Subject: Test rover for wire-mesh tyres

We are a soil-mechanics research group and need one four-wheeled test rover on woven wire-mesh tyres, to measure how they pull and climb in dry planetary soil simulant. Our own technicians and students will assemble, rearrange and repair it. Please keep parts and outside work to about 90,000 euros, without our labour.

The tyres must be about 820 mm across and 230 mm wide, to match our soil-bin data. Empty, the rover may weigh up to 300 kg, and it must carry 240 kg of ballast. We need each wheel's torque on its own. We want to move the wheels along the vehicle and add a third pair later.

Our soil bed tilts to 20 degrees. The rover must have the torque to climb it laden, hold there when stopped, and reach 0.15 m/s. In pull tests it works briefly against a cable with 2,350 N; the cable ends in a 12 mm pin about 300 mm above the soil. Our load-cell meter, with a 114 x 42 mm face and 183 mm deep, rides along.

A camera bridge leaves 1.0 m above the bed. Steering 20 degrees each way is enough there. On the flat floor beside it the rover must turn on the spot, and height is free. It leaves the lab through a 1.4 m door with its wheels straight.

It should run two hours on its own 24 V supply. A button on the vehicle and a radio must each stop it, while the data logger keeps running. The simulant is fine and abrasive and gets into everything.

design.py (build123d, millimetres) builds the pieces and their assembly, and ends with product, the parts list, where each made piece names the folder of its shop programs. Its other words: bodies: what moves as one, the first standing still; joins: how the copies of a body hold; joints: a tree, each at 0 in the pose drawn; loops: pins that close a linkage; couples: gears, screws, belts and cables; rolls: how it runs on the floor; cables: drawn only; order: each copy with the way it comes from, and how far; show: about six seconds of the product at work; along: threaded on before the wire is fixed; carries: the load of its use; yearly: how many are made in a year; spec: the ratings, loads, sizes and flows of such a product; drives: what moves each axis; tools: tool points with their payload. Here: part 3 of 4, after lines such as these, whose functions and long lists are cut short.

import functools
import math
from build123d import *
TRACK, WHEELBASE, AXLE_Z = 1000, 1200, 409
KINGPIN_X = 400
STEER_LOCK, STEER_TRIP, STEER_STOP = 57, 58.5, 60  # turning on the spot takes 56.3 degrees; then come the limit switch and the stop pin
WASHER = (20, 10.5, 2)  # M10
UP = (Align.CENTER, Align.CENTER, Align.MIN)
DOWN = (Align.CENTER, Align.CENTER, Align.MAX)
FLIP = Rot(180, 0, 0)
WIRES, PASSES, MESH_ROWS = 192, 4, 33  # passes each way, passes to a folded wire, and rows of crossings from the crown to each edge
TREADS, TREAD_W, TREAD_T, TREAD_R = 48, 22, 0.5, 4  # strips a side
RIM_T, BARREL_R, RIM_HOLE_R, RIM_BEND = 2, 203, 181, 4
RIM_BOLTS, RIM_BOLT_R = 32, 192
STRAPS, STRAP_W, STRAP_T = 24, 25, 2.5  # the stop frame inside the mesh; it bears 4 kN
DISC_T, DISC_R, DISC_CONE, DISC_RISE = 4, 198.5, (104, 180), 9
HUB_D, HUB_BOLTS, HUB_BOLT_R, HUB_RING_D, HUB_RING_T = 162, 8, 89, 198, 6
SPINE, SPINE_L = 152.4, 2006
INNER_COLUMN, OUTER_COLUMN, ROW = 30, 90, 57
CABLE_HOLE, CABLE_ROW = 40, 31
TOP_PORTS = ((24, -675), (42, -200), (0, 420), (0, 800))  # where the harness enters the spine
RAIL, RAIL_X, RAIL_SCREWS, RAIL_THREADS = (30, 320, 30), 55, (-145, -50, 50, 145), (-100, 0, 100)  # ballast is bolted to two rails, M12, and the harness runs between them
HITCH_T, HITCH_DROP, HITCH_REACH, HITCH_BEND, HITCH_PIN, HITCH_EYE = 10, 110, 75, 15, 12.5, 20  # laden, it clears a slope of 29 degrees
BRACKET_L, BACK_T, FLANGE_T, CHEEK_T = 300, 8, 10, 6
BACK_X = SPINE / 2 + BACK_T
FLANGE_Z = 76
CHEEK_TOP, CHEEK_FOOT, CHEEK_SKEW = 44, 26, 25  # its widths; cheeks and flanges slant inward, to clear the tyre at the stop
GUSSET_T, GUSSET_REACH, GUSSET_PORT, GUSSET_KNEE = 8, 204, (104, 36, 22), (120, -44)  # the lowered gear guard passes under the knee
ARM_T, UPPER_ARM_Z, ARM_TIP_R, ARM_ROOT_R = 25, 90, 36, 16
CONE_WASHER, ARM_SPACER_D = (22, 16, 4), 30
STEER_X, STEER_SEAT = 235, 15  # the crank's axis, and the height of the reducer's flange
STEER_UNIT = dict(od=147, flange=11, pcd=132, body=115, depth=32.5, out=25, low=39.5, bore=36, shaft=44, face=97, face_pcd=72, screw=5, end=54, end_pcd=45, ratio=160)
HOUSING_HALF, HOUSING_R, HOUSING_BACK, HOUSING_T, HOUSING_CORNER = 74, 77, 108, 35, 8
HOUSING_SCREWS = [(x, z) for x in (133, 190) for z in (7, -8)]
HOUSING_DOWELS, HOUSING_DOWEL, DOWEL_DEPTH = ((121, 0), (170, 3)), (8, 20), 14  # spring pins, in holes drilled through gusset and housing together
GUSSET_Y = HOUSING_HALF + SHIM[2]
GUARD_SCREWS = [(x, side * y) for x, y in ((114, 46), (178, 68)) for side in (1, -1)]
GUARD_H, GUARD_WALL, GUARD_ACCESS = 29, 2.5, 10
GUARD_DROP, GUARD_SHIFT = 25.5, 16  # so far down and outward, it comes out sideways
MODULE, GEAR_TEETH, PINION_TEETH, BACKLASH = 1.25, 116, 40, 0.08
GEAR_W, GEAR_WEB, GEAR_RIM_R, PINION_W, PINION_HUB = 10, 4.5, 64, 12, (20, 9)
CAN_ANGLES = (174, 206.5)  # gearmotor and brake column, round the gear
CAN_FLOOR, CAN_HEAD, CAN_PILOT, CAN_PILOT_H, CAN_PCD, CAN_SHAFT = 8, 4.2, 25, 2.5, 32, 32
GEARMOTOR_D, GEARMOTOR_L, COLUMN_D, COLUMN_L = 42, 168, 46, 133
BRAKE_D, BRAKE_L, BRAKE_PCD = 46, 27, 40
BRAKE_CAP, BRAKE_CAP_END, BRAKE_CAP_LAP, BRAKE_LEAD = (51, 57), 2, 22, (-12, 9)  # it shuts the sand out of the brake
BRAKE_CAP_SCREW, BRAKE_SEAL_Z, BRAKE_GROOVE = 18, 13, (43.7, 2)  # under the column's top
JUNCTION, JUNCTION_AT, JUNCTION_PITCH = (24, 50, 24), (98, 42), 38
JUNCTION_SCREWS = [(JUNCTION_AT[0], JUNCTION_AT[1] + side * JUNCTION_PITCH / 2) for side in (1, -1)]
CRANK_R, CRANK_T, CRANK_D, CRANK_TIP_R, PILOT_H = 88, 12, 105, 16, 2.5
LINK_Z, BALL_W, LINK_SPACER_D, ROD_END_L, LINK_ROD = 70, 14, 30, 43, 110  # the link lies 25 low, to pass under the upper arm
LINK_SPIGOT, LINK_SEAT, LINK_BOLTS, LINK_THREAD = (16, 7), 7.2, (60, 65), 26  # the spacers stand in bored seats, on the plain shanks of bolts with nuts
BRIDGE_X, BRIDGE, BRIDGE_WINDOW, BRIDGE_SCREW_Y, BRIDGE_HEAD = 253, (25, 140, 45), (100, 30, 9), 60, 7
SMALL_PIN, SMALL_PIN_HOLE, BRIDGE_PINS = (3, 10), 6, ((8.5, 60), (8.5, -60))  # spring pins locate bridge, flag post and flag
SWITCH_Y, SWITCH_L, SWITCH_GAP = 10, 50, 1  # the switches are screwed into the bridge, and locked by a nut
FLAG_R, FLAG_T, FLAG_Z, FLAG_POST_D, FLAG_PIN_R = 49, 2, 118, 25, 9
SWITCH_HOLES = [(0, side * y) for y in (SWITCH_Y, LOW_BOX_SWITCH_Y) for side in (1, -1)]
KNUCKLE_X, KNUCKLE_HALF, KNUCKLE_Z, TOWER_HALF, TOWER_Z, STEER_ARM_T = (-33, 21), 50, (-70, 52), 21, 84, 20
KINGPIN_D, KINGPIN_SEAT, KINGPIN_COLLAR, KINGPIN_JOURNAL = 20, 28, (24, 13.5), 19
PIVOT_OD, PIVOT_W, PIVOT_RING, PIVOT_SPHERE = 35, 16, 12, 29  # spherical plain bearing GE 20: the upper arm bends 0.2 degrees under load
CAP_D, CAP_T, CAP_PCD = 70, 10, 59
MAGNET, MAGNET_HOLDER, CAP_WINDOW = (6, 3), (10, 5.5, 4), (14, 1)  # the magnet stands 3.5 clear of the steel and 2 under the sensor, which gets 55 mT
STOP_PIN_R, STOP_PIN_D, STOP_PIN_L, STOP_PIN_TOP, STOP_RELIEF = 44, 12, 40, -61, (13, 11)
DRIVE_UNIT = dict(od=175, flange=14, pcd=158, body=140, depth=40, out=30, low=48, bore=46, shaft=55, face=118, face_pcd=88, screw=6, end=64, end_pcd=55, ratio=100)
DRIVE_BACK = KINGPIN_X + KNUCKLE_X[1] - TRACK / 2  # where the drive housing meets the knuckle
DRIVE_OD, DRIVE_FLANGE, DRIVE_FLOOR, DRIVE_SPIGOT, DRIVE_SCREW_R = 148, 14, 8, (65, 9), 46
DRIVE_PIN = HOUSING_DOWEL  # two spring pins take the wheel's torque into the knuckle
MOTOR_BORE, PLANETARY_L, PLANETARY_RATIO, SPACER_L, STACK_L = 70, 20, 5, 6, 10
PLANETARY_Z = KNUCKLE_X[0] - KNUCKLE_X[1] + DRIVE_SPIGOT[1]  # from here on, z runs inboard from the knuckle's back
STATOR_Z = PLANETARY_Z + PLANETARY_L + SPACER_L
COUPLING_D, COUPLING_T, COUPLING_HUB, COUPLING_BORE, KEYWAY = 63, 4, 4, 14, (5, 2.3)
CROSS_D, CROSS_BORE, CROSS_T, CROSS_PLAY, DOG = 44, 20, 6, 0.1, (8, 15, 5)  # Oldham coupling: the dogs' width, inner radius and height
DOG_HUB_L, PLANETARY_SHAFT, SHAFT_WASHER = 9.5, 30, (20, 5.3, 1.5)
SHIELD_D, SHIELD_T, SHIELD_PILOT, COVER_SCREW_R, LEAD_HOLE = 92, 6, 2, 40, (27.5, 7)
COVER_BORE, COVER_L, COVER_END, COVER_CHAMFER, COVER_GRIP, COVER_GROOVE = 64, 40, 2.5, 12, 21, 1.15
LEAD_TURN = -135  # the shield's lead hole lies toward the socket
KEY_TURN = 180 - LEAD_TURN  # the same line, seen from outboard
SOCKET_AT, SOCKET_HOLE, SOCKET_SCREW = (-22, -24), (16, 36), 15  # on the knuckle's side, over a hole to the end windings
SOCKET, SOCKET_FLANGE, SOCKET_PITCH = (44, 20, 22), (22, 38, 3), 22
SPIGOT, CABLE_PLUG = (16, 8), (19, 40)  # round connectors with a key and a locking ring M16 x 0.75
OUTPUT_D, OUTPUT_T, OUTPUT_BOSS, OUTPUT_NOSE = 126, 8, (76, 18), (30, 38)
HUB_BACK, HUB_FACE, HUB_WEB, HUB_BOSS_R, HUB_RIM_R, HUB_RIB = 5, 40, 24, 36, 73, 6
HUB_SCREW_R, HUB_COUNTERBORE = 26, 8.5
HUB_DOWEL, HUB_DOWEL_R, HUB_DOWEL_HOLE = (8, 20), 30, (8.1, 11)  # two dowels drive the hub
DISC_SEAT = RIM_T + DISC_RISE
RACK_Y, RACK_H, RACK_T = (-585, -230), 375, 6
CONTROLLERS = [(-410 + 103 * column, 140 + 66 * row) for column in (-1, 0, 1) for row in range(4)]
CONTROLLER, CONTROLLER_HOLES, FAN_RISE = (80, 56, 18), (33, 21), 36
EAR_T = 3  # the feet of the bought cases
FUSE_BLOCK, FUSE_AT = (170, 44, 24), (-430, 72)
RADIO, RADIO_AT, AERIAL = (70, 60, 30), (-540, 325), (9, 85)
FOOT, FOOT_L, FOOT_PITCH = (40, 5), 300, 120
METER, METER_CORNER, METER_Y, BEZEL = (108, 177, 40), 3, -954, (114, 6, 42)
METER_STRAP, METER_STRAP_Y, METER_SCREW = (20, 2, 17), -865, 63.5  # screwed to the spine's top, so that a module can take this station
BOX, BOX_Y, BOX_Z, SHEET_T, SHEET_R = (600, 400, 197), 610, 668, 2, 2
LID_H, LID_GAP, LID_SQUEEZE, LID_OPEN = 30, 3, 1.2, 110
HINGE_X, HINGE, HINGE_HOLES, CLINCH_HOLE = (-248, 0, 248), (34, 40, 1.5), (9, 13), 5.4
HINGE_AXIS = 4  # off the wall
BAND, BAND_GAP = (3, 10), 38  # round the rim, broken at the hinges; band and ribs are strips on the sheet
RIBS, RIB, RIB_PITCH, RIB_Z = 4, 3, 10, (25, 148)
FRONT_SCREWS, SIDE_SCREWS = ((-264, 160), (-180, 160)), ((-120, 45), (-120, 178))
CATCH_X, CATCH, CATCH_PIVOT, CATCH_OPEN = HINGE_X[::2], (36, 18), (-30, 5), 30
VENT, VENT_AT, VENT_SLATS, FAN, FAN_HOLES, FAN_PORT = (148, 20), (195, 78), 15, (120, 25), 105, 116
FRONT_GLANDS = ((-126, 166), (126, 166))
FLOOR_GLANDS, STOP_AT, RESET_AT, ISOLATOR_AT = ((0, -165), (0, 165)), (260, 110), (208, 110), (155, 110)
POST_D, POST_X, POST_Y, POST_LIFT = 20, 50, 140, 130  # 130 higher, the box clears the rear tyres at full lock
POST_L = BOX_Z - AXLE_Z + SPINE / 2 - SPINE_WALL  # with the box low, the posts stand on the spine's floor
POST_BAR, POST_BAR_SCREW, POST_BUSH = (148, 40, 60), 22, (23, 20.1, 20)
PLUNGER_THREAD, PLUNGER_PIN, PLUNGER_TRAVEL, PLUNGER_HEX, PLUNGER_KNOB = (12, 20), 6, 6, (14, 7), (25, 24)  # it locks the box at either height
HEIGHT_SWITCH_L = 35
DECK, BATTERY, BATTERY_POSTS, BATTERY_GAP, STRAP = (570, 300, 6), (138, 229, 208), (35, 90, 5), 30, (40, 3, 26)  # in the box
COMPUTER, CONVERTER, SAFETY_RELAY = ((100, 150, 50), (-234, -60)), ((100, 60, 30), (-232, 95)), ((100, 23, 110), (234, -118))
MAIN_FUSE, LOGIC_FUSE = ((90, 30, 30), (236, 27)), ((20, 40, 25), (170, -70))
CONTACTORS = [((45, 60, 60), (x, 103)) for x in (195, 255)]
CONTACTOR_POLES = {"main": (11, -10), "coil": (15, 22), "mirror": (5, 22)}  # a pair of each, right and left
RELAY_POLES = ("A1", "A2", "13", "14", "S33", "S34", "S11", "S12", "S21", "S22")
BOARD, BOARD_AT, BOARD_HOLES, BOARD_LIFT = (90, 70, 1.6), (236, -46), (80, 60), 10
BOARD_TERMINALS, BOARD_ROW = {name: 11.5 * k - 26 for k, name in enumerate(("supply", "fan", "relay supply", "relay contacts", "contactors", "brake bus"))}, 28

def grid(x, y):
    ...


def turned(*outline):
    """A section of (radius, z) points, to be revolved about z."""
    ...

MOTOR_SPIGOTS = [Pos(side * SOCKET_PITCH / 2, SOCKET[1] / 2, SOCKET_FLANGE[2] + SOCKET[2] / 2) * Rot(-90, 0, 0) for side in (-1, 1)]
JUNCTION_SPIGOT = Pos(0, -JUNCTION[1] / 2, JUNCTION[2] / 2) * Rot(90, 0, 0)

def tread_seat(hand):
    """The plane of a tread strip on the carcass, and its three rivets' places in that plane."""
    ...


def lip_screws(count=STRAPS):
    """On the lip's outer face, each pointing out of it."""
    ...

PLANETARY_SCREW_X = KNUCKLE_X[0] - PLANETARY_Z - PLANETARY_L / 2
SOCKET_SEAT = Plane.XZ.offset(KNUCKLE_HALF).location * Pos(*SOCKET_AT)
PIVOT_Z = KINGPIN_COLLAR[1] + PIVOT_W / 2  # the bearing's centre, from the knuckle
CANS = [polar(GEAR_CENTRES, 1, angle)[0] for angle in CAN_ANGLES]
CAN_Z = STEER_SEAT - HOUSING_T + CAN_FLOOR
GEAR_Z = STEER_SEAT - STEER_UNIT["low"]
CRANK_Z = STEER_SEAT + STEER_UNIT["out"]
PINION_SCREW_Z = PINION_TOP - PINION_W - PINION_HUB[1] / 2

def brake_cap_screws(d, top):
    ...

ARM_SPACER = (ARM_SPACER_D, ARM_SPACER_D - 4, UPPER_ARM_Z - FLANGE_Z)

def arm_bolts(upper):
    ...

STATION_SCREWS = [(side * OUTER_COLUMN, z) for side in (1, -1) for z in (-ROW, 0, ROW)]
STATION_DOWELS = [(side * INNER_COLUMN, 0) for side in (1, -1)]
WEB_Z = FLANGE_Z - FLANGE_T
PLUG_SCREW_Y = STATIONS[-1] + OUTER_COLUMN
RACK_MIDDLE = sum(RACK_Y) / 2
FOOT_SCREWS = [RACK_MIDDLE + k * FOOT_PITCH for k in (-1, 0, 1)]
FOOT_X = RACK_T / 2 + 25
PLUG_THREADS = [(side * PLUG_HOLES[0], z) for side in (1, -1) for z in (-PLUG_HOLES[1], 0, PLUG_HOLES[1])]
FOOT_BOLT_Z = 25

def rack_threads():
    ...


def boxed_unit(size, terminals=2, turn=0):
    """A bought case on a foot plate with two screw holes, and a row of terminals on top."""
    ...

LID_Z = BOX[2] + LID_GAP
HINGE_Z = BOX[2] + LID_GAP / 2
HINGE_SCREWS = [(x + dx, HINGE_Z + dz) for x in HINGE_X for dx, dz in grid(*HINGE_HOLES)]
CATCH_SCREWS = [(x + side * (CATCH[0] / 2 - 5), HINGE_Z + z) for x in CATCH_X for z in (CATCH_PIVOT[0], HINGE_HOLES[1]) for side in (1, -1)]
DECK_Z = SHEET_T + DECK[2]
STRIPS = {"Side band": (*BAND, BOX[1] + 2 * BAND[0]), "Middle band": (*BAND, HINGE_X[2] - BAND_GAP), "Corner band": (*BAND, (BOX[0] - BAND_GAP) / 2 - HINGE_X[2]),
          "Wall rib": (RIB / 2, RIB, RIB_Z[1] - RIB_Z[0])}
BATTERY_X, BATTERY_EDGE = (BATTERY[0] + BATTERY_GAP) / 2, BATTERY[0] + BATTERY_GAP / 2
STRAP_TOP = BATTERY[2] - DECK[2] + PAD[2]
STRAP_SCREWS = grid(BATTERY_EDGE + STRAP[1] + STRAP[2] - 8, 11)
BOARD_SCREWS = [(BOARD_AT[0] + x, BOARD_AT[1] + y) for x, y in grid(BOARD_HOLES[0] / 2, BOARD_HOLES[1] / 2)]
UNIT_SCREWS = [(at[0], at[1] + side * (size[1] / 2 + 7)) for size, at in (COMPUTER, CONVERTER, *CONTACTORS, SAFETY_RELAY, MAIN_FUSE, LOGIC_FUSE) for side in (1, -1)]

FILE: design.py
def make_stop_button():
    """22 mm mushroom button; the panel's face is z = 0."""
    with BuildPart() as button:
        revolve(turned((0, -13), (11, -13), (11, 0), (14.75, 0), (14.75, 11), (9, 11), (9, 20), (20, 20), (20, 30), (17, 36), (10, 39), (0, 39)), Axis.Z)
    return button.part


def make_reset_button():
    with BuildPart() as button:
        revolve(turned((0, -13), (11, -13), (11, 0), (14.75, 0), (14.75, 10), (13.5, 12), (12, 12), (12, 10.5), (0, 10.5)), Axis.Z)
    return button.part


def make_contactor():
    size = CONTACTORS[0][0]
    with BuildPart() as contactor:
        add(boxed_unit(size, 0, 90))
        for pole, (x, y) in CONTACTOR_POLES.items():
            with Locations((x, y, size[2]), (-x, y, size[2])):
                Cylinder(6 if pole == "main" else 2.5, 5, align=UP)
    return contactor.part


def make_isolator():
    with BuildPart() as switch:
        revolve(turned((0, -13), (11, -13), (11, 0), (16, 0), (16, 8), (0, 8)), Axis.Z)
        with Locations((0, 0, 8)):
            Box(8, 44, 16, align=UP)
    return switch.part


def switch_block(wide, high):
    """It screws onto the bush of a 22 mm panel switch from behind."""
    with BuildPart() as block:
        with Locations((0, 0, -SHEET_T)):
            Box(wide, high, 45, align=DOWN)
            Hole(11, 12)
    return block.part


# ---- Fitting: each copy's place and body, and the order of assembly
PLACES, BODIES, GROUPS = {}, {"frame": []}, []
JOINS, JOINTS, LOOPS, COUPLES, DRIVES, WHEELS = [], [], [], [], [], []
SCREWS = {"Cap screw": "ISO4762", "Button screw": "ISO7380", "Countersunk screw": "ISO10642", "Hex bolt": "ISO4017", "Set screw": "ISO4026"}
OUT, BACK = Rot(0, 90, 0), Rot(0, -90, 0)  # z along +x and along -x
TOP = AXLE_Z + SPINE / 2


def xyz(vector):
    return [round(value, 3) for value in vector]


def up(z):
    return Pos(0, 0, z)


def turn(degrees):
    return Rot(0, 0, degrees)


def ring(frame, count, start=0):
    return [frame * turn(start + 360 * k / count) for k in range(count)]


def circle(frame, radius, count, start=0):
    return [place * Pos(radius, 0) for place in ring(frame, count, start)]


def register(piece, body, *places):
    """Gives the names of the new copies."""
    known = PLACES.setdefault(piece, [])
    copies = [f"{piece}-{len(known) + k + 1}" for k in range(len(places))]
    known += places
    BODIES.setdefault(body, []).extend(copies)
    return copies


def join(copies, other, how):
    JOINS.extend([copy, other[0], how] for copy in copies)


def joint(name, kind, on, moves, frame, **words):
    JOINTS.append({"name": name, "type": kind, "on": on, "moves": moves, "at": xyz(frame.position), "axis": xyz(Plane(frame).z_dir), **words})


def hinge(name, *links, **words):
    joint(name, "hinge", *links, **words)


class Group:
    """What is put together in one place. A copy comes in along the z of "way", or along its own."""

    def __init__(self, name):
        self.name, self.steps = name, []

    def put(self, copies, way, travel):
        self.steps.append({"put": copies, "from": xyz(Plane(way).z_dir), "travel": travel})
        return copies

    def round_corner(self, frame, *moves):
        """The last step's copies come these further ways before that."""
        step = self.steps[-1]
        step["path"] = [xyz(Vector(step.pop("from")) * step.pop("travel")), *(xyz((frame * Pos(*move)).position - frame.position) for move in moves)]

    def fit(self, piece, body, *places, way=None, travel=60):
        return self.put(register(piece, body, *places), way or places[0], travel)

    def unit(self, *parts, way=None, travel=60):
        """The parts of a bought unit, each as (piece, body, place)."""
        return self.put([register(*part)[0] for part in parts], way or parts[0][2], travel)

    def screws(self, d, length, body, *places, kind="Cap screw"):
        return self.fit(f"{kind} M{d}x{length}", body, *places, travel=length + 2)

    def nuts(self, d, body, *places):
        return self.fit(f"Nut M{d}", body, *places, travel=14)

    def lay(self, piece, body, *places, how):
        self.steps.append({"put": register(piece, body, *places), "in_place": how})
        return self.steps[-1]["put"]

    def take(self, group, way, travel):
        GROUPS.append({"group": group.name, "steps": group.steps})
        self.put(["@" + group.name], way, travel)


def carcass_and_tread(wheel, body, axle):
    """Gives the copies that run on the soil. The rivets come from inside, where a cranked dolly reaches them between the straps while the rim is off."""
    for piece in ("Inner wire", "Outer wire"):
        wheel.lay(piece, body, *ring(axle, WIRES // PASSES), how="threaded")
    treads = []
    for piece, hand in (("Right tread", 1), ("Left tread", -1)):
        seat, _, holes = tread_seat(hand)
        for place in ring(axle, TREADS, (1 - hand) * 90 / TREADS):
            rivets = [wheel.fit("Tread rivet", body, spot, way=spot * FLIP, travel=10)[0] for spot in (place * seat.location * hole for hole in holes)]
            treads += wheel.fit(piece, body, place * seat.location, travel=20)
            join(rivets, treads[-1:], "stake")
    return treads


def fit_wheel(name, drive):
    """Tyres are built alike and bolted on so that all chevrons point one way."""
    body, axle = f"{name} wheel", Pos(drive.position) * OUT
    wheel, sides = Group(body), (axle, axle * FLIP)
    stop = wheel.fit("Stop ring", body, axle)
    join(wheel.fit("Stop strap", body, *ring(axle, STRAPS), travel=200), stop, "weld")
    for side in sides:
        wheel.fit("Clamp ring", body, side)
    WHEELS.append([f"{name} drive", *carcass_and_tread(wheel, body, axle)])
    for side in sides:
        wheel.fit("Rim half", body, side, travel=130)
        for place in lip_screws():
            wheel.screws(4, 12, body, side * place, kind="Button screw")
    wheel.fit("Wheel disc", body, drive, travel=130)
    wheel.screws(5, 14, body, *circle(drive * up(RIM_T + DISC_T), RIM_BOLT_R, RIM_BOLTS), kind="Button screw")
    wheel.nuts(5, body, *circle(drive * up(-RIM_T) * FLIP, RIM_BOLT_R, RIM_BOLTS))
    wheel.fit("Hub", body, drive, way=drive * FLIP, travel=170)
    wheel.fit("Hub ring", body, drive * up(DISC_SEAT + DISC_T), travel=120)
    face = drive * up(DISC_SEAT + DISC_T + HUB_RING_T)
    wheel.screws(5, 16, body, *circle(face, HUB_BOLT_R, HUB_BOLTS, 180 / HUB_BOLTS), kind="Button screw")
    wheel.screws(8, 25, body, *circle(face, HUB_BOLT_R, HUB_BOLTS), kind="Button screw")
    wheel.nuts(8, body, *circle(drive * up(HUB_BACK) * FLIP, HUB_BOLT_R, HUB_BOLTS))
    return wheel


def ball_bearing(group, size, still, turning, place, way):
    return group.unit((f"Bearing {size} outer ring", still, place), (f"Bearing {size} inner ring", turning, place), way=way, travel=50)

def fit_wheel_drive(name, kingpin, drive):
    fixed, wheel, carrier, rotor = (f"{name} {link}" for link in ("knuckle", "wheel", "carrier", "rotor"))
    motor = kingpin * Pos(KNUCKLE_X[0], 0) * BACK * turn(LEAD_TURN)
    group, unit = Group(f"{name} wheel drive"), DRIVE_UNIT
    knuckle = group.fit("Knuckle", fixed, kingpin)
    group.fit("Drive housing", fixed, drive * up(DRIVE_BACK))
    group.screws(6, 20, fixed, *circle(drive * up(DRIVE_BACK + DRIVE_FLOOR - 0.08), DRIVE_SCREW_R, 8, 22.5), kind="Countersunk screw")
    join(group.fit("Spring pin 8x20", fixed, *circle(drive * up(DRIVE_BACK + DRIVE_FLOOR - DRIVE_PIN[1]), DRIVE_SCREW_R, 2, 45), travel=70), knuckle, "press")

    stage = motor * up(PLANETARY_Z)
    _, planets, sun = group.unit(("Planetary ring", fixed, stage), ("Planetary carrier", carrier, stage), ("Planetary sun", rotor, stage), travel=80)
    group.screws(6, 12, fixed, kingpin * Pos(PLANETARY_SCREW_X, 0.015 - MOTOR_BORE / 2 - 12) * Rot(90, 0, 0), kind="Set screw")
    group.fit("Stator spacer", fixed, stage * up(PLANETARY_L))
    stator = group.unit(("Stator stack", fixed, motor * up(STATOR_Z)), ("Stator windings", fixed, motor * up(STATOR_Z)))
    join(stator[:1], knuckle, "glue")
    spindle = Group(f"{name} rotor")
    shaft = spindle.fit("Rotor shaft", rotor, motor)
    magnets = spindle.fit("Motor rotor", rotor, motor * up(STATOR_Z), travel=70)
    join(magnets, shaft, "glue")
    ball_bearing(spindle, 608, fixed, rotor, stage * up(PLANETARY_L - 7), motor * FLIP)
    ball_bearing(spindle, 608, fixed, rotor, motor * up(-SHIELD_PILOT), motor)
    group.take(spindle, motor, 60)
    group.fit("Wave washer", fixed, motor * up(7 - SHIELD_PILOT))
    group.fit("End shield", fixed, motor)
    brake = motor * up(SHIELD_T + SHIELD_PILOT)
    group.unit(("Brake body", fixed, brake * turn(60)), ("Brake disc", rotor, brake))
    _, magnet = group.unit(("Encoder body", fixed, brake * up(BRAKE_L) * turn(60)), ("Encoder magnet", rotor, brake * up(BRAKE_L)))
    join([magnet], shaft, "glue")
    group.screws(3, 35, fixed, *circle(brake * up(BRAKE_L + 1.5), BRAKE_PCD / 2, 3, 60))
    cover = motor * up(SHIELD_T)
    group.fit("Cover seal", fixed, cover * up(COVER_GROOVE / 2))
    group.fit("Motor cover", fixed, cover)
    group.screws(4, 35, fixed, *circle(cover * up(COVER_GRIP), COVER_SCREW_R, 4, 45))
    socket = kingpin * SOCKET_SEAT  # all leads are drawn out through the hole under it, and crimped outside
    group.fit("Motor socket", fixed, socket)
    group.screws(3, 10, fixed, *circle(socket * up(SOCKET_FLANGE[2]), SOCKET_SCREW, 2, 90))

    reducer, seat = Group(f"{name} drive reducer"), drive * up(-unit["out"])
    _, output, wave = reducer.unit(("Drive reducer case", fixed, seat), ("Drive reducer output", wheel, seat), ("Drive reducer input", carrier, seat * turn(KEY_TURN)))
    end = seat * up(-unit["low"]) * turn(KEY_TURN)
    reducer.fit("Coupling", carrier, end, way=end * FLIP)
    reducer.screws(4, 10, carrier, *circle(end * up(-COUPLING_T) * FLIP, unit["end_pcd"] / 2, 6))
    group.take(reducer, drive, 70)
    group.screws(6, 25, fixed, *circle(seat * up(unit["flange"]), unit["pcd"] / 2, 12))
    group.fit("Cross plate", carrier, end * up(COUPLING_HUB + CROSS_PLAY), travel=85)  # these go in through the reducer's bore, in plain view
    group.fit("Dog hub", carrier, end * up(COUPLING_HUB + CROSS_T + 2 * CROSS_PLAY + DOG_HUB_L) * FLIP, way=drive, travel=85)
    tip = stage * up(-PLANETARY_SHAFT) * FLIP
    group.fit("Shaft washer", carrier, tip, travel=70)
    group.screws(5, 10, carrier, tip * up(SHAFT_WASHER[2]))
    stub = Group(f"{name} output shaft")
    boss = stub.fit("Output shaft", wheel, drive)
    join(stub.fit("Hub dowel", wheel, *circle(drive * up(OUTPUT_BOSS[1] - HUB_DOWEL[1] / 2), HUB_DOWEL_R, 2, 22.5), travel=35), boss, "press")
    group.take(stub, drive, 60)
    group.screws(6, 16, wheel, *circle(drive * up(OUTPUT_T), unit["face_pcd"] / 2, 12))

    axle = Pos(drive.position) * OUT
    for word, link in (("drive", wheel), ("carrier", carrier), ("rotor", rotor)):
        hinge(f"{name} {word}", fixed, link, axle)
    COUPLES.append({"follows": f"{name} carrier", "drive": f"{name} drive", "ratio": -unit["ratio"], "between": [wave, output], "unit": True})
    COUPLES.append({"follows": f"{name} rotor", "drive": f"{name} carrier", "ratio": PLANETARY_RATIO, "between": [sun, planets], "unit": True})
    DRIVES.append({"joint": f"{name} drive", "by": [stator[0], magnets[0]], "rated": 236, "peak": 480, "speed": 30, "brake": True})  # 0.75 N m x 5 x 100, at 63 %
    return group, knuckle


def fit_steering_drive(name, axis):
    crank, gear, unit = f"{name} crank", f"{name} gear", STEER_UNIT
    group, seat = Group(f"{name} steering drive"), axis * up(STEER_SEAT)
    housing = group.fit("Steering housing", "frame", seat)
    _, output, wave = group.unit(("Steering reducer case", "frame", seat), ("Steering reducer output", crank, seat), ("Steering reducer input", gear, seat))
    group.screws(5, 20, "frame", *circle(seat * up(unit["flange"]), unit["pcd"] / 2, 12))
    cans = [axis * Pos(*can, CAN_Z) for can in CANS]
    shafts = [can * turn(180 + 180 / PINION_TEETH + angle * (1 + GEAR_TEETH / PINION_TEETH)) for can, angle in zip(cans, CAN_ANGLES)]  # tooth in gap
    pinions = (f"{name} motor pinion", f"{name} brake pinion")
    motor = group.unit(("Gearmotor", "frame", cans[0]), ("Gearmotor shaft", pinions[0], shafts[0]), travel=80)

    column, head = Group(f"{name} brake column"), up(COLUMN_L)
    column.fit("Brake column", "frame", cans[1])
    spindle = Group(f"{name} layshaft")  # each bearing is pressed by its inner ring, with the shaft's far end on the anvil
    layshaft = spindle.fit("Layshaft", pinions[1], shafts[1])
    join(ball_bearing(spindle, 688, "frame", pinions[1], cans[1] * up(COLUMN_L - 5), axis)[1:], layshaft, "press")
    column.take(spindle, axis, 180)
    join(ball_bearing(column, 688, "frame", pinions[1], cans[1] * up(-CAN_PILOT_H), axis * FLIP)[1:], layshaft, "press")
    column.unit(("Brake body", "frame", cans[1] * head), ("Brake disc", pinions[1], shafts[1] * head))
    column.screws(3, 35, "frame", *circle(cans[1] * head * up(BRAKE_L), BRAKE_PCD / 2, 3))
    column.fit("Brake seal", "frame", cans[1] * up(COLUMN_L - BRAKE_SEAL_Z))
    column.fit("Brake cap", "frame", cans[1] * head)
    column.fit("Brake grommet", "frame", cans[1] * head * Pos(BRAKE_LEAD[0], 0, BRAKE_CAP[1] - BRAKE_CAP_LAP), travel=10)
    for place in brake_cap_screws(BRAKE_CAP[0], COLUMN_L):
        column.screws(3, 8, "frame", cans[1] * place, kind="Button screw")
    group.take(column, axis, 80)
    group.screws(4, 10, "frame", *(place for can in cans for place in circle(can * up(CAN_HEAD - CAN_FLOOR) * FLIP, CAN_PCD / 2, 4, 45)))

    wheel = group.fit("Steering gear", gear, axis * up(GEAR_Z), way=axis * FLIP)
    group.screws(4, 10, gear, *circle(axis * up(GEAR_Z - GEAR_WEB) * FLIP, unit["end_pcd"] / 2, 6))
    hinge(crank, "frame", crank, axis)
    hinge(gear, "frame", gear, axis)
    COUPLES.append({"follows": gear, "drive": crank, "ratio": -unit["ratio"], "between": [wave, output], "unit": True})
    for body, shaft in zip(pinions, shafts):
        pinion = group.fit("Pinion", body, shaft, way=axis * FLIP)
        group.screws(4, 6, body, shaft * Pos(3 + 6, 0, PINION_SCREW_Z) * OUT, kind="Set screw")
        hinge(body, "frame", body, shaft)
        COUPLES.append({"follows": body, "drive": gear, "ratio": -GEAR_TEETH / PINION_TEETH, "between": pinion + wheel})
    DRIVES.append({"joint": f"{name} steer", "by": motor, "rated": 160, "peak": 240, "speed": 15, "brake": True})  # 0.6 N m x 2.9 x 160, at 58 %
    return group, housing


def weld_bracket(name, module):
    """TIG welded, the gussets clamped to a block; screw and dowel holes are drilled afterwards."""
    group = Group(f"{name} bracket")
    back = group.fit("Bracket back", "frame", module * Plane.YZ.offset(SPINE / 2).location)
    plates = [*group.fit("Top flange", "frame", module * up(WEB_Z)), *group.fit("Bottom flange", "frame", module * up(-FLANGE_Z), way=module * FLIP)]
    join(plates, back, "weld")
    root = BRACKET_L / 2 - CHEEK_T / math.cos(math.radians(CHEEK_SKEW))
    gussets = [Plane.XZ.offset(y).location for y in (GUSSET_Y, -GUSSET_Y - GUSSET_T)]
    cheeks = [Pos(BACK_X, side * root) * turn(-side * CHEEK_SKEW) * Plane.XZ.offset(y).location for side, y in ((-1, 0), (1, -CHEEK_T))]
    for piece, places in (("Gusset", gussets), ("Cheek", cheeks)):
        webs = group.fit(piece, "frame", *(module * place for place in places), way=module * OUT, travel=100)
        for plate in back + plates:
            join(webs, [plate], "weld")
    return group


def bolt_arm(group, piece, frame, upper):
    """frame: the arm's face toward the knuckle."""
    spots = [frame * Pos(*spot) for spot in arm_bolts(upper)]
    spacer = upper * ARM_SPACER[2]
    if upper:
        group.fit("Arm spacer", "frame", *(spot * up(-spacer) for spot in spots))
    plate = group.fit(piece, "frame", frame, travel=80)
    group.fit("Cone washer", "frame", *(spot * up(ARM_T) for spot in spots))
    group.screws(10, 65 if upper else 50, "frame", *(spot * up(ARM_T + CONE_WASHER[2]) for spot in spots), kind="Hex bolt")
    for k, side in enumerate((1, -1)):
        for part, under in (("Washer M10", 0), ("Nut M10", WASHER[2])):
            group.fit(part, "frame", *(spot * up(-spacer - FLANGE_T - under) * FLIP for spot in spots[k::2]), travel=14)
            group.round_corner(frame, (55, 0), (0, 100 * side))
    return plate


def fit_kingpin(group, body, knuckle, plate, frame, sensed):
    """frame: where the kingpin's collar lies on the knuckle. The upper bearing carries the weight; the lower journal floats."""
    gap = UPPER_ARM_Z - TOWER_Z
    pin = group.fit("Kingpin", body, frame, travel=70)
    join(pin, knuckle, "press")
    join(group.fit("Kingpin seal", "frame", frame * up(gap)), plate, "press")
    group.unit(("Pivot outer ring", "frame", frame * up(PIVOT_Z)), ("Pivot inner ring", body, frame * up(PIVOT_Z)))
    if sensed:
        join(group.fit("Circlip", body, frame * up(PIVOT_Z + PIVOT_W / 2), travel=10), pin, "snap")
        end = frame * up(KINGPIN_COLLAR[1] + KINGPIN_JOURNAL)
        holder = group.fit("Magnet holder", body, end)
        join(holder, pin, "glue")
        join(group.fit("Sensor magnet", body, end * up(MAGNET_HOLDER[1] - 2)), holder, "glue")
    group.fit("Kingpin cap", "frame", frame * up(gap + ARM_T))
    top = frame * up(gap + ARM_T + CAP_T)
    screws = circle(top, CAP_PCD / 2, 4, 45)
    if sensed:
        group.fit("Angle sensor", "frame", top * turn(45))
        group.screws(5, 25, "frame", *(place * up(3) for place in screws[::2]))
    group.screws(5, 20, "frame", *(screws[1::2] if sensed else screws))


def fit_link(group, name, axis, kingpin):
    """Crank, link and steering arm make a parallelogram."""
    body, pins = f"{name} link", ((f"{name} crank", axis * Pos(0, CRANK_R, LINK_Z)), (f"{name} knuckle", kingpin * Pos(0, CRANK_R, LINK_Z) * turn(180)))
    link = Group(body)
    link.fit("Link rod", body, pins[0][1] * Pos((KINGPIN_X - STEER_X + LINK_ROD) / 2, 0) * OUT)
    for lever, pin in pins:
        link.fit("Thin nut M10", body, pin * Pos(ROD_END_L, 0) * OUT, way=pin * BACK, travel=25)
        link.unit(("Rod end", body, pin), ("Rod end ball", lever, pin), way=pin * BACK, travel=20)
        group.fit("Link spacer", lever, pin * up(KNUCKLE_Z[1] - LINK_Z))
    group.take(link, axis, 110)
    for (lever, pin), length, thick in zip(pins, LINK_BOLTS, (CRANK_T + PILOT_H, STEER_ARM_T)):
        group.fit("Cone washer", lever, pin * up(BALL_W / 2))
        group.screws(10, length, lever, pin * up(BALL_W / 2 + CONE_WASHER[2]), kind="Link bolt")
        for part, under in (("Washer M10", 0), ("Nut M10", WASHER[2])):
            group.fit(part, lever, pin * up(KNUCKLE_Z[1] - LINK_Z - thick - under) * FLIP, travel=length - thick - 28 - under)
            group.round_corner(axis, (0, 130))
    hinge(body, pins[0][0], body, pins[0][1])
    LOOPS.append({"between": [body, pins[1][0]], "at": xyz(pins[1][1].position), "axis": [0, 0, 1]})


def fit_bracket(name, module):
    group, outside = weld_bracket(name, module), GUSSET_Y + GUSSET_T
    steering, housing = fit_steering_drive(name, module * Pos(STEER_X, 0))
    group.take(steering, module * OUT, 160)
    group.fit("Housing shim", "frame", *(module * Plane.XZ.offset(y).location for y in (HOUSING_HALF, -GUSSET_Y)), way=module * FLIP, travel=100)
    group.fit("Gusset grommet", "frame", module * Pos(GUSSET_PORT[0], -outside, GUSSET_PORT[1]) * Rot(90, 0, 0), travel=15)
    for side in (1, -1):
        group.screws(6, 16, "frame", *(module * Pos(x, side * outside, z) * Rot(-90 * side, 0, 0) for x, z in HOUSING_SCREWS), kind="Button screw")
        pins = (module * Pos(x, side * (outside - HOUSING_DOWEL[1]), z) * Rot(-90 * side, 0, 0) for x, z in HOUSING_DOWELS)
        join(group.fit("Spring pin 8x20", "frame", *pins, travel=25), housing, "press")
    group.fit("Junction box", "frame", module * Pos(*JUNCTION_AT, FLANGE_Z))
    group.screws(4, 35, "frame", *(module * Pos(*spot, FLANGE_Z + JUNCTION[2]) for spot in JUNCTION_SCREWS))
    return group


def fit_switches(rover, crank, axis, bridge, under_box):
    foot = axis * up(CRANK_Z + CRANK_T)
    post = Group(f"{crank} flag post")
    tube = post.fit("Flag post", crank, foot)
    for end, way in ((foot * up(-SMALL_PIN[1] / 2), axis * FLIP), (axis * up(FLAG_Z + FLAG_T + 1 - SMALL_PIN[1]), axis)):
        join(post.fit("Spring pin 3x10", crank, *circle(end, FLAG_PIN_R, 2, 90), way=way, travel=12), tube, "press")
    rover.take(post, axis, 80)
    rover.fit("Flag", crank, axis * up(FLAG_Z))
    rover.screws(6, 80, crank, axis * up(FLAG_Z + FLAG_T))
    rover.fit("Bridge", "frame", bridge)
    rover.screws(6, 50, "frame", *(bridge * Pos(0, side * BRIDGE_SCREW_Y, BRIDGE[2] - BRIDGE_HEAD) for side in (1, -1)))
    spots = SWITCH_HOLES[:4 if under_box else 2]
    rover.fit("Limit switch", "frame", *(axis * Pos(BRIDGE_X - STEER_X, y, FLAG_Z + FLAG_T + SWITCH_GAP) for _, y in spots), travel=45)
    rover.fit("Switch nut", "frame", *(bridge * Pos(*spot, BRIDGE[2]) for spot in spots), travel=25)


def fit_module(rover, name, module):
    """The bracket is screwed to its station first, while a straight driver reaches its screws."""
    axis, kingpin, crank, under_box = module * Pos(STEER_X, 0), module * Pos(KINGPIN_X, 0), f"{name} crank", name.startswith("rear")
    hinge(f"{name} steer", "frame", f"{name} knuckle", kingpin, range=[-STEER_LOCK, STEER_LOCK], **({"after": {"box lift": POST_LIFT}} if under_box else {}))
    rover.take(fit_bracket(name, module), module * OUT, 60)
    rover.screws(6, 16, "frame", *(module * Pos(BACK_X, y, z) * OUT for y, z in STATION_SCREWS))
    rover.fit("Crank", crank, axis * up(CRANK_Z))
    rover.screws(5, 20, crank, *circle(axis * up(CRANK_Z + CRANK_T), STEER_UNIT["face_pcd"] / 2, 12))
    lower = bolt_arm(rover, "Lower arm", module * up(-FLANGE_Z) * FLIP, False)
    join(rover.fit("Stop pin", "frame", kingpin * Pos(-STOP_PIN_R, 0, STOP_PIN_TOP - STOP_PIN_L), travel=16), lower, "press")
    drive, knuckle = fit_wheel_drive(name, kingpin, module * Pos(TRACK / 2, 0) * OUT)
    rover.take(drive, module * OUT, 130)
    fit_kingpin(rover, f"{name} knuckle", knuckle, lower, kingpin * up(KNUCKLE_Z[0]) * FLIP, False)
    fit_link(rover, name, axis, kingpin)
    upper = bolt_arm(rover, "Upper arm", module * up(UPPER_ARM_Z), True)
    fit_kingpin(rover, f"{name} knuckle", knuckle, upper, kingpin * up(TOWER_Z), True)
    bridge = module * Pos(BRIDGE_X, 0, UPPER_ARM_Z + ARM_T)
    join(rover.fit("Spring pin 3x10", "frame", *(bridge * Pos(*spot, -SMALL_PIN[1] / 2) for spot in BRIDGE_PINS), travel=12), upper, "press")
    fit_switches(rover, crank, axis, bridge, under_box)

    under = axis * up(STEER_SEAT - HOUSING_T)
    rover.fit("Gear guard", "frame", under, way=axis * FLIP, travel=GUARD_DROP)
    rover.round_corner(module, (GUARD_SHIFT, 0), (0, -220))
    rover.screws(4, 40, "frame", *(under * Pos(x - STEER_X, y, -GUARD_H) * FLIP for x, y in GUARD_SCREWS))
    for piece, spigot in zip(("Power plug", "Signal plug"), MOTOR_SPIGOTS):
        rover.fit(piece, f"{name} knuckle", kingpin * SOCKET_SEAT * spigot, travel=12)
    rover.fit("Steering plug", "frame", module * Pos(*JUNCTION_AT, FLANGE_Z) * JUNCTION_SPIGOT, travel=12)


def fit_spine(rover):
    centre = up(AXLE_Z)
    spine = rover.fit("Spine", "frame", centre)
    ends = [centre * turn(angle) * Plane.XZ.offset(SPINE_L / 2).location for angle in (0, 180)]
    for end in ends:
        rover.fit("End plug", "frame", end)
    for side in ring(centre, 2):
        rover.screws(6, 20, "frame", *(side * Pos(SPINE / 2, y, z) * OUT for y, z in grid(PLUG_SCREW_Y, ROW)), kind="Button screw")
    rover.fit("Spine grommet", "frame", *(Pos(*port, TOP) for port in TOP_PORTS), travel=15)
    for rail in circle(up(TOP), RAIL_X, 2):
        rover.fit("Ballast rail", "frame", rail)
        rover.screws(6, 40, "frame", *(rail * Pos(0, y, RAIL[2] - 0.08) for y in RAIL_SCREWS), kind="Countersunk screw")
    rover.fit("Hitch", "frame", ends[1])
    rover.screws(6, 25, "frame", *(ends[1] * Pos(*spot, HITCH_T) for spot in PLUG_THREADS))
    meter = Pos(0, METER_Y, TOP)
    case, bezel, face = rover.unit(*((f"Meter {part}", "frame", meter) for part in ("case", "bezel", "face")))
    join([case, face], [bezel], "glue")  # the meter comes whole, its parts clipped together
    seat = Pos(0, METER_STRAP_Y, TOP)
    join(rover.fit("Meter strap", "frame", seat), [case], "glue")  # double-sided tape
    rover.screws(4, 8, "frame", *(seat * Pos(side * METER_SCREW, 0, METER_STRAP[1]) for side in (1, -1)))
    return spine


RACK = up(TOP) * Plane.YZ.offset(RACK_T / 2).location  # the plate's face toward the controllers
RADIO_SEAT = RACK * Pos(*RADIO_AT, -RACK_T) * FLIP


def fit_rack(rover):
    rover.fit("Rack plate", "frame", RACK * up(-RACK_T), way=Pos())
    for side in ring(Pos(0, RACK_MIDDLE, TOP), 2):
        rover.fit("Rack foot", "frame", side * Pos(RACK_T / 2, 0))
        rover.screws(6, 16, "frame", *(side * Pos(FOOT_X, y - RACK_MIDDLE, FOOT[1]) for y in FOOT_SCREWS))
    bolts = [RACK * Pos(y, FOOT_BOLT_Z, FOOT[1]) for y in FOOT_SCREWS]
    rover.screws(6, 25, "frame", *bolts)
    rover.nuts(6, "frame", *(bolt * up(-2 * FOOT[1] - RACK_T) * FLIP for bolt in bolts))
    for at in CONTROLLERS:
        seat = RACK * Pos(*at)
        rover.unit(("Controller", "frame", seat), ("Controller sink", "frame", seat), ("Controller fan", "frame", seat * up(FAN_RISE)))
    rover.fit("Fuse block", "frame", RACK * Pos(*FUSE_AT))
    rover.screws(4, 8, "frame", *(RACK * Pos(*spot, EAR_T) for spot in rack_threads()[:-2]))
    socket = RADIO_SEAT * Pos(-RADIO[0] / 2, -10, RADIO[2] / 2)
    rover.unit(("Radio", "frame", RADIO_SEAT), ("Aerial", "frame", Pos(socket.position)))
    rover.screws(4, 8, "frame", *(RACK * Pos(*spot, -RACK_T - EAR_T) * FLIP for spot in rack_threads()[-2:]))


CASE = Pos(0, BOX_Y, BOX_Z)
FRONT_WALL, REAR_WALL = (place * Plane.XZ.offset(BOX[1] / 2).location for place in ring(CASE, 2))  # x to the right as seen from outside
SIDE_WALLS = [place * Plane.YZ.offset(BOX[0] / 2).location for place in ring(CASE, 2)]
INSIDE = up(-SHEET_T) * FLIP
POST_BARS = [place * Pos(0, -POST_Y) for place in ring(Pos(0, BOX_Y, TOP), 2)]


def at_post(bar, x, gap):
    """In a post bar's thread, looking out of it, so far from the post."""
    return bar * Pos(x, 0, POST_BAR[2] / 2) * Plane.XZ.offset(POST_D / 2 + gap).location


def fit_lift(rover):
    """The box slides on four posts. When it is up, a magnet in each front post stands before a reed switch."""
    posts = []
    for k, bar in enumerate(POST_BARS):
        guide = Group(f"post guide {k + 1}")
        block = guide.fit("Post bar", "frame", bar)
        for z, way in ((0, FLIP), (POST_BAR[2] - POST_BUSH[2], Pos())):
            join(guide.fit("Post bush", "frame", *circle(bar * up(z), POST_X, 2), way=bar * way, travel=25), block, "press")
        rover.take(guide, bar, 60)
        rover.screws(6, 70, "frame", *circle(bar * up(POST_BAR[2]), POST_BAR_SCREW, 2))
        for x in (POST_X, -POST_X):
            leg = Group(f"post {len(posts) + 1}")
            posts += leg.fit("Post", "box", bar * Pos(x, 0, BOX_Z - POST_L - TOP))
            if not k:
                join(leg.fit("Height magnet", "box", up(-POST_LIFT) * at_post(bar, x, -MAGNET[1] - 0.6), travel=10), posts[-1:], "glue")
            rover.take(leg, bar, 210)
    lock, face = at_post(POST_BARS[1], -POST_X, 0.5 + PLUNGER_THREAD[1]), (POST_BAR[1] - POST_D) / 2
    rover.fit("Height switch", "frame", *(at_post(POST_BARS[0], x, 1) for x in (POST_X, -POST_X)), travel=15)
    rover.fit("Thin nut M12", "frame", *(at_post(POST_BARS[0], x, face) for x in (POST_X, -POST_X)), travel=35)
    rover.fit("Thin nut M12", "frame", at_post(POST_BARS[1], -POST_X, face), travel=15)
    _, pin = rover.unit(("Plunger body", "frame", lock), ("Plunger pin", "plunger", lock), travel=30)
    rover.unit(("Gas spring rod", "frame", CASE), ("Gas spring tube", "box", CASE), travel=160)
    joint("plunger", "slide", "frame", "plunger", lock, range=[0, PLUNGER_TRAVEL])
    joint("box lift", "slide", "frame", "box", CASE, range=[0, POST_LIFT], after={"plunger": PLUNGER_TRAVEL}, holds_by=[pin, posts[-1]])


def fit_strips(case, box):
    z = BOX[2] - BAND[1] / 2
    for wall in SIDE_WALLS:
        join(case.fit("Side band", "box", wall * Pos(0, z), travel=10), box, "weld")
    for wall in (FRONT_WALL, REAR_WALL):
        for piece, x in (("Middle band", HINGE_X[2] / 2), ("Corner band", (BOX[0] - STRIPS["Corner band"][2]) / 2)):
            join(case.fit(piece, "box", wall * Pos(x, z), wall * Pos(-x, z), travel=10), box, "weld")
    ribs = (FRONT_WALL * Pos((k - (RIBS - 1) / 2) * RIB_PITCH, sum(RIB_Z) / 2) * turn(90) for k in range(RIBS))
    join(case.fit("Wall rib", "box", *ribs, travel=10), box, "glue")


def fit_box(rover):
    case = Group("box")
    box = case.fit("Box", "box", CASE)
    fit_strips(case, box)
    lid = Group("lid")
    pans = (case, box, -1), (lid, lid.fit("Lid", "lid", CASE * up(LID_Z + LID_H) * Rot(0, 180, 0)), 1)
    for group, pan, side in pans:
        for wall, spots in ((FRONT_WALL, HINGE_SCREWS), (REAR_WALL, CATCH_SCREWS)):
            join(group.fit("Clinch nut M4", group.name, *(wall * Pos(x, z) * INSIDE for x, z in spots if (z - HINGE_Z) * side > 0), travel=5), pan, "press")
    for wall, spots in ((FRONT_WALL, FRONT_SCREWS), (SIDE_WALLS[0], SIDE_SCREWS)):
        join(case.fit("Clinch nut M4", "box", *(wall * Pos(*spot) * INSIDE for spot in spots), travel=5), box, "press")
        case.screws(4, 6, "box", *(wall * Pos(*spot) for spot in spots), kind="Button screw")
    for wall, fan in ((FRONT_WALL, FAN[1]), (REAR_WALL, 0)):
        vent = wall * Pos(*VENT_AT)
        case.fit("Filter mat", "box", vent)
        case.fit("Vent", "box", vent)
        if fan:
            case.fit("Box fan", "box", vent * INSIDE)
        case.fit(f"Tapping screw 3.9x{13 + fan}", "box", *(vent * INSIDE * Pos(x, y, fan) for x, y in grid(FAN_HOLES / 2, FAN_HOLES / 2)), travel=15 + fan)
    for size, places in (("M12", [FRONT_WALL * Pos(*at) for at in FRONT_GLANDS]), ("M20", [CASE * Pos(*at) * FLIP for at in FLOOR_GLANDS])):
        case.fit(f"Gland {size}", "box", *places, travel=12)
        case.fit(f"Gland nut {size}", "box", *(place * INSIDE for place in places), travel=12)
    for piece, block, (x, z) in (("Stop button", "Contact block", STOP_AT), ("Reset button", "Reset block", RESET_AT), ("Isolator", "Isolator body", ISOLATOR_AT)):
        case.fit(piece, "box", REAR_WALL * Pos(-x, z), travel=20)
        case.fit(block, "box", REAR_WALL * Pos(-x, z), way=REAR_WALL * FLIP, travel=20)
    plate, cells = case.fit("Deck", "box", CASE * up(SHEET_T), way=CASE, travel=200), circle(CASE * up(SHEET_T), BATTERY_X, 2)
    join(case.fit("Battery liner", "box", *cells, travel=200), plate, "glue")
    rover.take(case, CASE, 60)
    deck = CASE * up(DECK_Z)
    rover.screws(8, 25, "box", *(deck * Pos(*spot) for spot in grid(POST_X, POST_Y)))
    rover.nuts(8, "box", deck)
    for piece, *units in (("Computer", COMPUTER), ("Converter", CONVERTER), ("Contactor", *CONTACTORS), ("Safety relay", SAFETY_RELAY), ("Main fuse", MAIN_FUSE), ("Logic fuse", LOGIC_FUSE)):
        rover.fit(piece, "box", *(deck * Pos(*at) for _, at in units), travel=200)
    rover.screws(4, 8, "box", *(deck * Pos(*spot, EAR_T) for spot in UNIT_SCREWS))
    rover.fit("Board spacer", "box", *(deck * Pos(*spot) for spot in BOARD_SCREWS), travel=200)
    rover.fit("Stop board", "box", deck * Pos(*BOARD_AT, BOARD_LIFT), travel=200)
    rover.screws(3, 16, "box", *(deck * Pos(*spot, BOARD_LIFT + BOARD[2]) for spot in BOARD_SCREWS))
    rover.fit("Battery", "box", *cells, travel=200)
    hold = Group("battery strap")
    strap = hold.fit("Battery strap", "box", deck)
    join(hold.fit("Battery pad", "box", *circle(deck * up(STRAP_TOP), BATTERY_X, 2), way=deck * FLIP), strap, "glue")
    rover.take(hold, deck, 220)
    rover.screws(4, 8, "box", *(deck * Pos(*spot, STRAP[1]) for spot in STRAP_SCREWS))

    join(rover.fit("Lid seal", "box", CASE * up(BOX[2])), box, "glue")
    rover.take(lid, CASE, 60)
    hang_lid(rover)


def hang_lid(rover):
    """Three friction hinges of 1.5 N m hold the lid's 3.2 N m anywhere."""
    latches = {}
    for name, x in zip(("right latch", "left latch"), CATCH_X):
        seat = REAR_WALL * Pos(x, HINGE_Z)
        rover.fit("Latch keeper", "lid", seat)
        pair = rover.unit(("Latch base", "box", seat), ("Latch hook", name, seat))
        hinge(name, "box", name, seat * Pos(0, *CATCH_PIVOT) * OUT, range=[0, CATCH_OPEN], holds_by=pair)
        latches[name] = CATCH_OPEN
    for seat in (FRONT_WALL * Pos(x, HINGE_Z) for x in HINGE_X):
        pair = rover.unit(("Hinge leaf", "box", seat), ("Hinge flap", "lid", seat))
    hinge("lid", "box", "lid", seat * up(HINGE_AXIS) * OUT, range=[0, LID_OPEN], after=latches, holds_by=pair)
    for wall, spots in ((FRONT_WALL, HINGE_SCREWS), (REAR_WALL, CATCH_SCREWS)):
        for body, side in (("box", -1), ("lid", 1)):
            rover.screws(4, 6, body, *(wall * Pos(x, z, HINGE[2]) for x, z in spots if (z - HINGE_Z) * side > 0), kind="Button screw")


MODULES = {f"{end} {side}": Pos(0, y, AXLE_Z) * turn(angle) for end, y in (("front", -WHEELBASE / 2), ("rear", WHEELBASE / 2)) for side, angle in (("right", 0), ("left", 180))}


def fit_rover():
    rover = Group("rover")
    spine = fit_spine(rover)
    fit_rack(rover)
    for name, module in MODULES.items():
        join(rover.fit("Station dowel", "frame", *(module * Pos(SPINE / 2 - BACK_T, y, z) * OUT for y, z in STATION_DOWELS), travel=12), spine, "press")
        fit_module(rover, name, module)
    fit_lift(rover)
    fit_box(rover)
    for name, module in MODULES.items():
        drive = module * Pos(TRACK / 2, 0) * OUT
        rover.take(fit_wheel(name, drive), drive, 200)
        rover.screws(8, 30, f"{name} wheel", *circle(drive * up(HUB_FACE - HUB_COUNTERBORE), HUB_SCREW_R, 8))
    return GROUPS + rover.steps


ORDER = fit_rover()

# ---- Harness
CABLES = []
RED, BLACK, WHITE = "#c8324a rubber", "black rubber", "white rubber"


def at(frame, *point, body="frame"):
    return body, (frame * Pos(*point)).position


def cable(d, finish, *stations):
    """A smooth run through its stations, straight where they lie far apart."""
    points = [point for _, point in stations]
    chords = [(b - a) * (b - a).length for a, b in zip(points, points[1:])]
    ways = [(a + b).normalized() for a, b in zip(chords[:1] + chords, chords + chords[-1:])]
    CABLES.append({"d": d, "finish": finish, "through": [[body, xyz(point), xyz(way)] for (body, point), way in zip(stations, ways)]})


def on_rack(y, height, out):
    return at(RACK, y, height, out)


def on_spine(x, y, height):
    return at(up(TOP), x, y, height)


def terminal(controller, end, screw):
    """The top of a controller's terminal screw: end -1 is the motor, 1 the supply."""
    y, height = CONTROLLERS[controller]
    return y + end * 32, height + screw * 11 - end * 6, 15.5


def from_terminal(controller, end, screw, aside, lane):
    """Out of a terminal, and down the rack beside its column; the lowest row's leads arch over the fuse block."""
    y, height, out = terminal(controller, end, screw)
    return [on_rack(y, height, out), on_rack(y + end * 0.6 * aside, height - 14, out + 14 + lane / 2), on_rack(y + end * aside, min(height - 45, 118), out + 8 + lane + 12 * (height < 160))]

def wire_rack():
    for k in range(len(CONTROLLERS)):
        column, row = divmod(k, 4)
        fuse = FUSE_AT[0] + (k - 5.5) * FUSE_BLOCK[0] / len(CONTROLLERS)
        for screw, finish in ((-1, RED), (0, BLACK)):
            height, top = FUSE_AT[1] + 12 * screw + 6, FUSE_BLOCK[2] + 5
            cable(3, finish, *from_terminal(k, 1, screw, 16 + 4 * screw, 4 * row), on_rack(fuse + 6, height + 8, top + 16 + 2 * row), on_rack(fuse, height, top))
        y, height, out = terminal(k, 1, 1)
        crest, (hub, radio) = RACK_H + 6 + 3 * row, (RADIO_AT[0] - 25 + 4.5 * k, RADIO_AT[1] + RADIO[1] / 2)
        cable(2.5, WHITE, on_rack(y, height, out), on_rack(y + 6, height + 10, 44 - 3 * row), on_rack(y + 6, RACK_H - 6, 42 - 3 * row), on_rack(y - 12, crest + 3 * column, 12),
              on_rack((y + hub) / 2 - 8, crest, -16), on_rack(hub, radio + 14, -28), on_rack(hub, radio, -28))


def wire_module(index, name, module):
    knuckle, (rear, left) = f"{name} knuckle", divmod(index, 2)
    side, (x, y), (port_x, port_z, _) = 1 - 2 * left, TOP_PORTS[rear], GUSSET_PORT
    x += 7 * side
    for k, d, finish, spigot in zip((-1, 1), (6, 5), (RED, BLACK), MOTOR_SPIGOTS):
        plug, gap = module * Pos(KINGPIN_X, 0) * SOCKET_SEAT * spigot * up(CABLE_PLUG[1]), 3 * k  # between the power cable and the signal cable
        if rear:
            down = [*from_terminal(11 - left, -1, max(k, 0), 16, 22 + 8 * left + gap), on_spine(x + 20, y - 70, 85 + gap), on_spine(x, y - 1 + gap, 25), on_spine(x, y + 3 + gap, -12),
                    on_spine(18 * side + 12, y + 60, gap - 48), on_spine(12 * side, WHEELBASE / 2 - 60, gap - 46)]
        else:
            down = [*from_terminal(3 - left, -1, max(k, 0), 46 + 8 * left, 6 + gap), on_spine(x, y + 36, 66 - gap), on_spine(x, y + 2 + gap, 18), on_spine(x, y + gap, -12), on_spine(x - 14, y + 26, gap - 44)]
        bracket = [(SPINE / 2 - 22, -2, CABLE_ROW), (BACK_X - 2, -8, CABLE_ROW), (port_x - 1, -38, port_z - 1), (port_x, -HOUSING_HALF, port_z), (port_x + 1, -HOUSING_HALF - GUSSET_T - 3, port_z)]
        slack = [(port_x + 32, -108, port_z - 8), (205, -96, 16), (258, -104, -34), (312, -116, -12), (334, -108, 52)]  # enough for full lock
        cable(d, finish, *down, *(at(module * up(gap), *point) for point in bracket + slack), *(at(plug, *point, body=knuckle) for point in ((-8, -12, 42 + gap), (0, 0, 18), (0, 0, 0))))

    lane, junction = 18 * side, module * Pos(*JUNCTION_AT, FLANGE_Z)
    if rear:
        along = [on_spine(lane + 8 * side, BOX_Y - 75, 70), on_spine(lane - 8 * side, BOX_Y - POST_Y, 76), on_spine(lane + 6 * side, 405, 56), on_spine(lane, 330, 8), on_spine(lane, -110, 8),
                 on_spine(8 * side + 12, -190, 34), on_spine(62, -275, 58)]
    else:
        along = [on_spine(22 * side + 4, -640, 34), on_spine(6 * side + 30, -612, 52)]
    plug = junction * JUNCTION_SPIGOT * up(CABLE_PLUG[1])
    cable(8, BLACK, at(plug, 0, 0, 0), at(plug, 0, 0, 12), at(module, 78, -62, 106), *[at(module, 46, -50, 128)] * left, *along, *reversed(from_terminal(8 * rear + left, -1, 0, 16 if rear else 28, 6 + 9 * left)))

    over, top = [at(module, 190, 66, 130), at(module, 140, 64, 130)], FLAG_Z + FLAG_T + SWITCH_GAP + SWITCH_L + 6
    motor, brake = (module * Pos(STEER_X, 0, CAN_Z) * Pos(*can) for can in CANS)
    brake *= Pos(BRAKE_LEAD[0], 0, COLUMN_L + BRAKE_L)
    leads = [(5, BLACK, [at(motor, 0, GEARMOTOR_D / 2, 152), at(motor, -8, 42, 150)], []),
             (3, BLACK, [at(brake, 0, 0, 0), at(brake, 0, 0, 13), at(brake, -16, 10, 20), at(brake, -36, 45, -14)], []),
             (3, BLACK, [at(module, KINGPIN_X - 17, 0, UPPER_ARM_Z + ARM_T + CAP_T + 6), at(module, 345, 8, 126), at(module, 290, 66, 122), at(module, BRIDGE_X, 82, 124)], over)]
    for _, y in SWITCH_HOLES[:2 + 2 * rear]:
        leads.append((2, WHITE, [at(module, BRIDGE_X, y, top), at(module, BRIDGE_X - 8, y + 3, top + 7), at(module, BRIDGE_X - 26, y + 12, top - 12)], over))
    if rear:
        switch = at_post(POST_BARS[0], side * POST_X, HEIGHT_SWITCH_L + 7)
        leads.append((2, WHITE, [at(switch, 0, 0, 0), at(switch, 12 * side, 4, 10), at(switch, 32 * side, 20, -14), at(switch, 36 * side, 38, -90)], []))
    for k, (d, finish, start, shared) in enumerate(leads):
        entry = 10 * (k % 2) - 5, 10.5 - 7 * (k // 2)
        cable(d, finish, *start, *((body, point + Vector(0, 0, 2.5 * (k - 3))) for body, point in shared), at(junction, *entry, JUNCTION[2] + 14), at(junction, *entry, JUNCTION[2]))


def in_box(*point, frame=CASE * up(DECK_Z)):
    return at(frame, *point, body="box")


def lead(d, finish, a, b, *via, rise=30):
    """In the box, from terminal to terminal: in an arch, or by the places given."""
    middle = via or [((a[0] + b[0]) / 2, (a[1] + b[1]) / 2, max(a[2], b[2]) + rise)]
    cable(d, finish, *(in_box(*point) for point in (a, *middle, b)))
    for end, point, way in ((0, a, 1), (-1, b, -1)):
        if point[2] < BATTERY[2] - DECK[2]:
            CABLES[-1]["through"][end][2] = [0, 0, way]


def pole(unit, k, count=2):
    size, (x, y) = unit
    return x + (k + 0.5 - count / 2) * size[0] / count, y, size[2] + 5


def relay_pole(name):
    return pole(SAFETY_RELAY, RELAY_POLES.index(name), len(RELAY_POLES))


def contactor_pole(number, name, k):
    (size, (x, y)), (u, v) = CONTACTORS[number], CONTACTOR_POLES[name]
    return x + (2 * k - 1) * u, y + v, size[2] + 5


def block_pole(switch, k, row=0):
    """A panel switch has two screws for each of its contacts."""
    return switch[0] + 16 * k - 8, BOX[1] / 2 - SHEET_T - 38 + 14 * row, switch[1] + 19 - DECK_Z


def board_pole(name, k):
    return BOARD_AT[0] + BOARD_TERMINALS[name] - 5.08 * k, BOARD_AT[1] + BOARD_ROW, BOARD_LIFT + BOARD[2] + 10


def battery_pole(side, end):
    return side * (BATTERY_X + BATTERY_POSTS[0]), end * BATTERY_POSTS[1], BATTERY[2] + BATTERY_POSTS[2] - DECK[2]


def wire_supply():
    plus, minus, top = battery_pole(1, 1), battery_pole(-1, 1), battery_pole(1, 1)[2] + 4
    lead(6, BLACK, battery_pole(1, -1), battery_pole(-1, -1), (0, -100, top))
    lead(6, RED, plus, pole(MAIN_FUSE, 0), (160, 66, top), (204, 34, 150))
    lead(6, RED, pole(MAIN_FUSE, 1), block_pole(ISOLATOR_AT, 1), (248, 48, 130), (200, 120, 175))
    lead(6, RED, block_pole(ISOLATOR_AT, 0), contactor_pole(0, "main", 0), (166, 130, 150))
    lead(6, RED, contactor_pole(0, "main", 1), contactor_pole(1, "main", 0), rise=22)
    lead(6, RED, block_pole(ISOLATOR_AT, 0), pole(LOGIC_FUSE, 0), (166, 126, 170), (168, -30, 130))
    lead(2.5, RED, pole(LOGIC_FUSE, 1), board_pole("supply", 0))
    lead(2.5, BLACK, minus, board_pole("supply", 1), (-60, 50, top), (150, 30, top), (196, -10, 150))
    lead(2.5, RED, pole(LOGIC_FUSE, 1), pole(CONVERTER, 2, 4), (168, -118, 70), (130, -132, 75), (-140, -132, 75), (-180, -90, 85), (-205, 60, 85))
    lead(2.5, BLACK, minus, pole(CONVERTER, 3, 4), (-160, 92, top), (-190, 95, 150))
    fan = FRONT_WALL * Pos(*VENT_AT) * INSIDE
    for k, finish in enumerate((RED, BLACK)):
        lead(2.5, finish, pole(CONVERTER, k, 4), pole(COMPUTER, k))
        cable(1.5, finish, *(in_box(6 * k - 3, 0, FAN[1] + out, frame=fan) for out in (0, 12)), in_box(174, -135, 66 - 3 * k), in_box(180, -92, 62 - 3 * k), in_box(*board_pole("fan", k)[:2], 50), in_box(*board_pole("fan", k)))


def wire_stop():
    """Both channels go from the safety relay through the button; wire_box takes them on through the radio and back."""
    for k, finish in enumerate((RED, BLACK)):
        lead(2, finish, board_pole("relay supply", k), relay_pole(("A1", "A2")[k]), rise=15)
        lead(2, RED, board_pole("relay contacts", k), relay_pole(("14", "13")[k]), rise=20)
        lead(1.5, RED, relay_pole(("S11", "S21")[k]), block_pole(STOP_AT, 0, k), rise=40 + 4 * k)
        for number in (0, 1):
            lead(2, finish, board_pole("contactors", k), contactor_pole(number, "coil", k), rise=40)
    lead(1.5, WHITE, relay_pole("S33"), block_pole(RESET_AT, 1), rise=55)
    lead(1.5, WHITE, block_pole(RESET_AT, 0), contactor_pole(0, "mirror", 0), rise=15)
    lead(1.5, WHITE, contactor_pole(0, "mirror", 1), contactor_pole(1, "mirror", 0), rise=20)
    lead(1.5, WHITE, contactor_pole(1, "mirror", 1), relay_pole("S34"), rise=35)
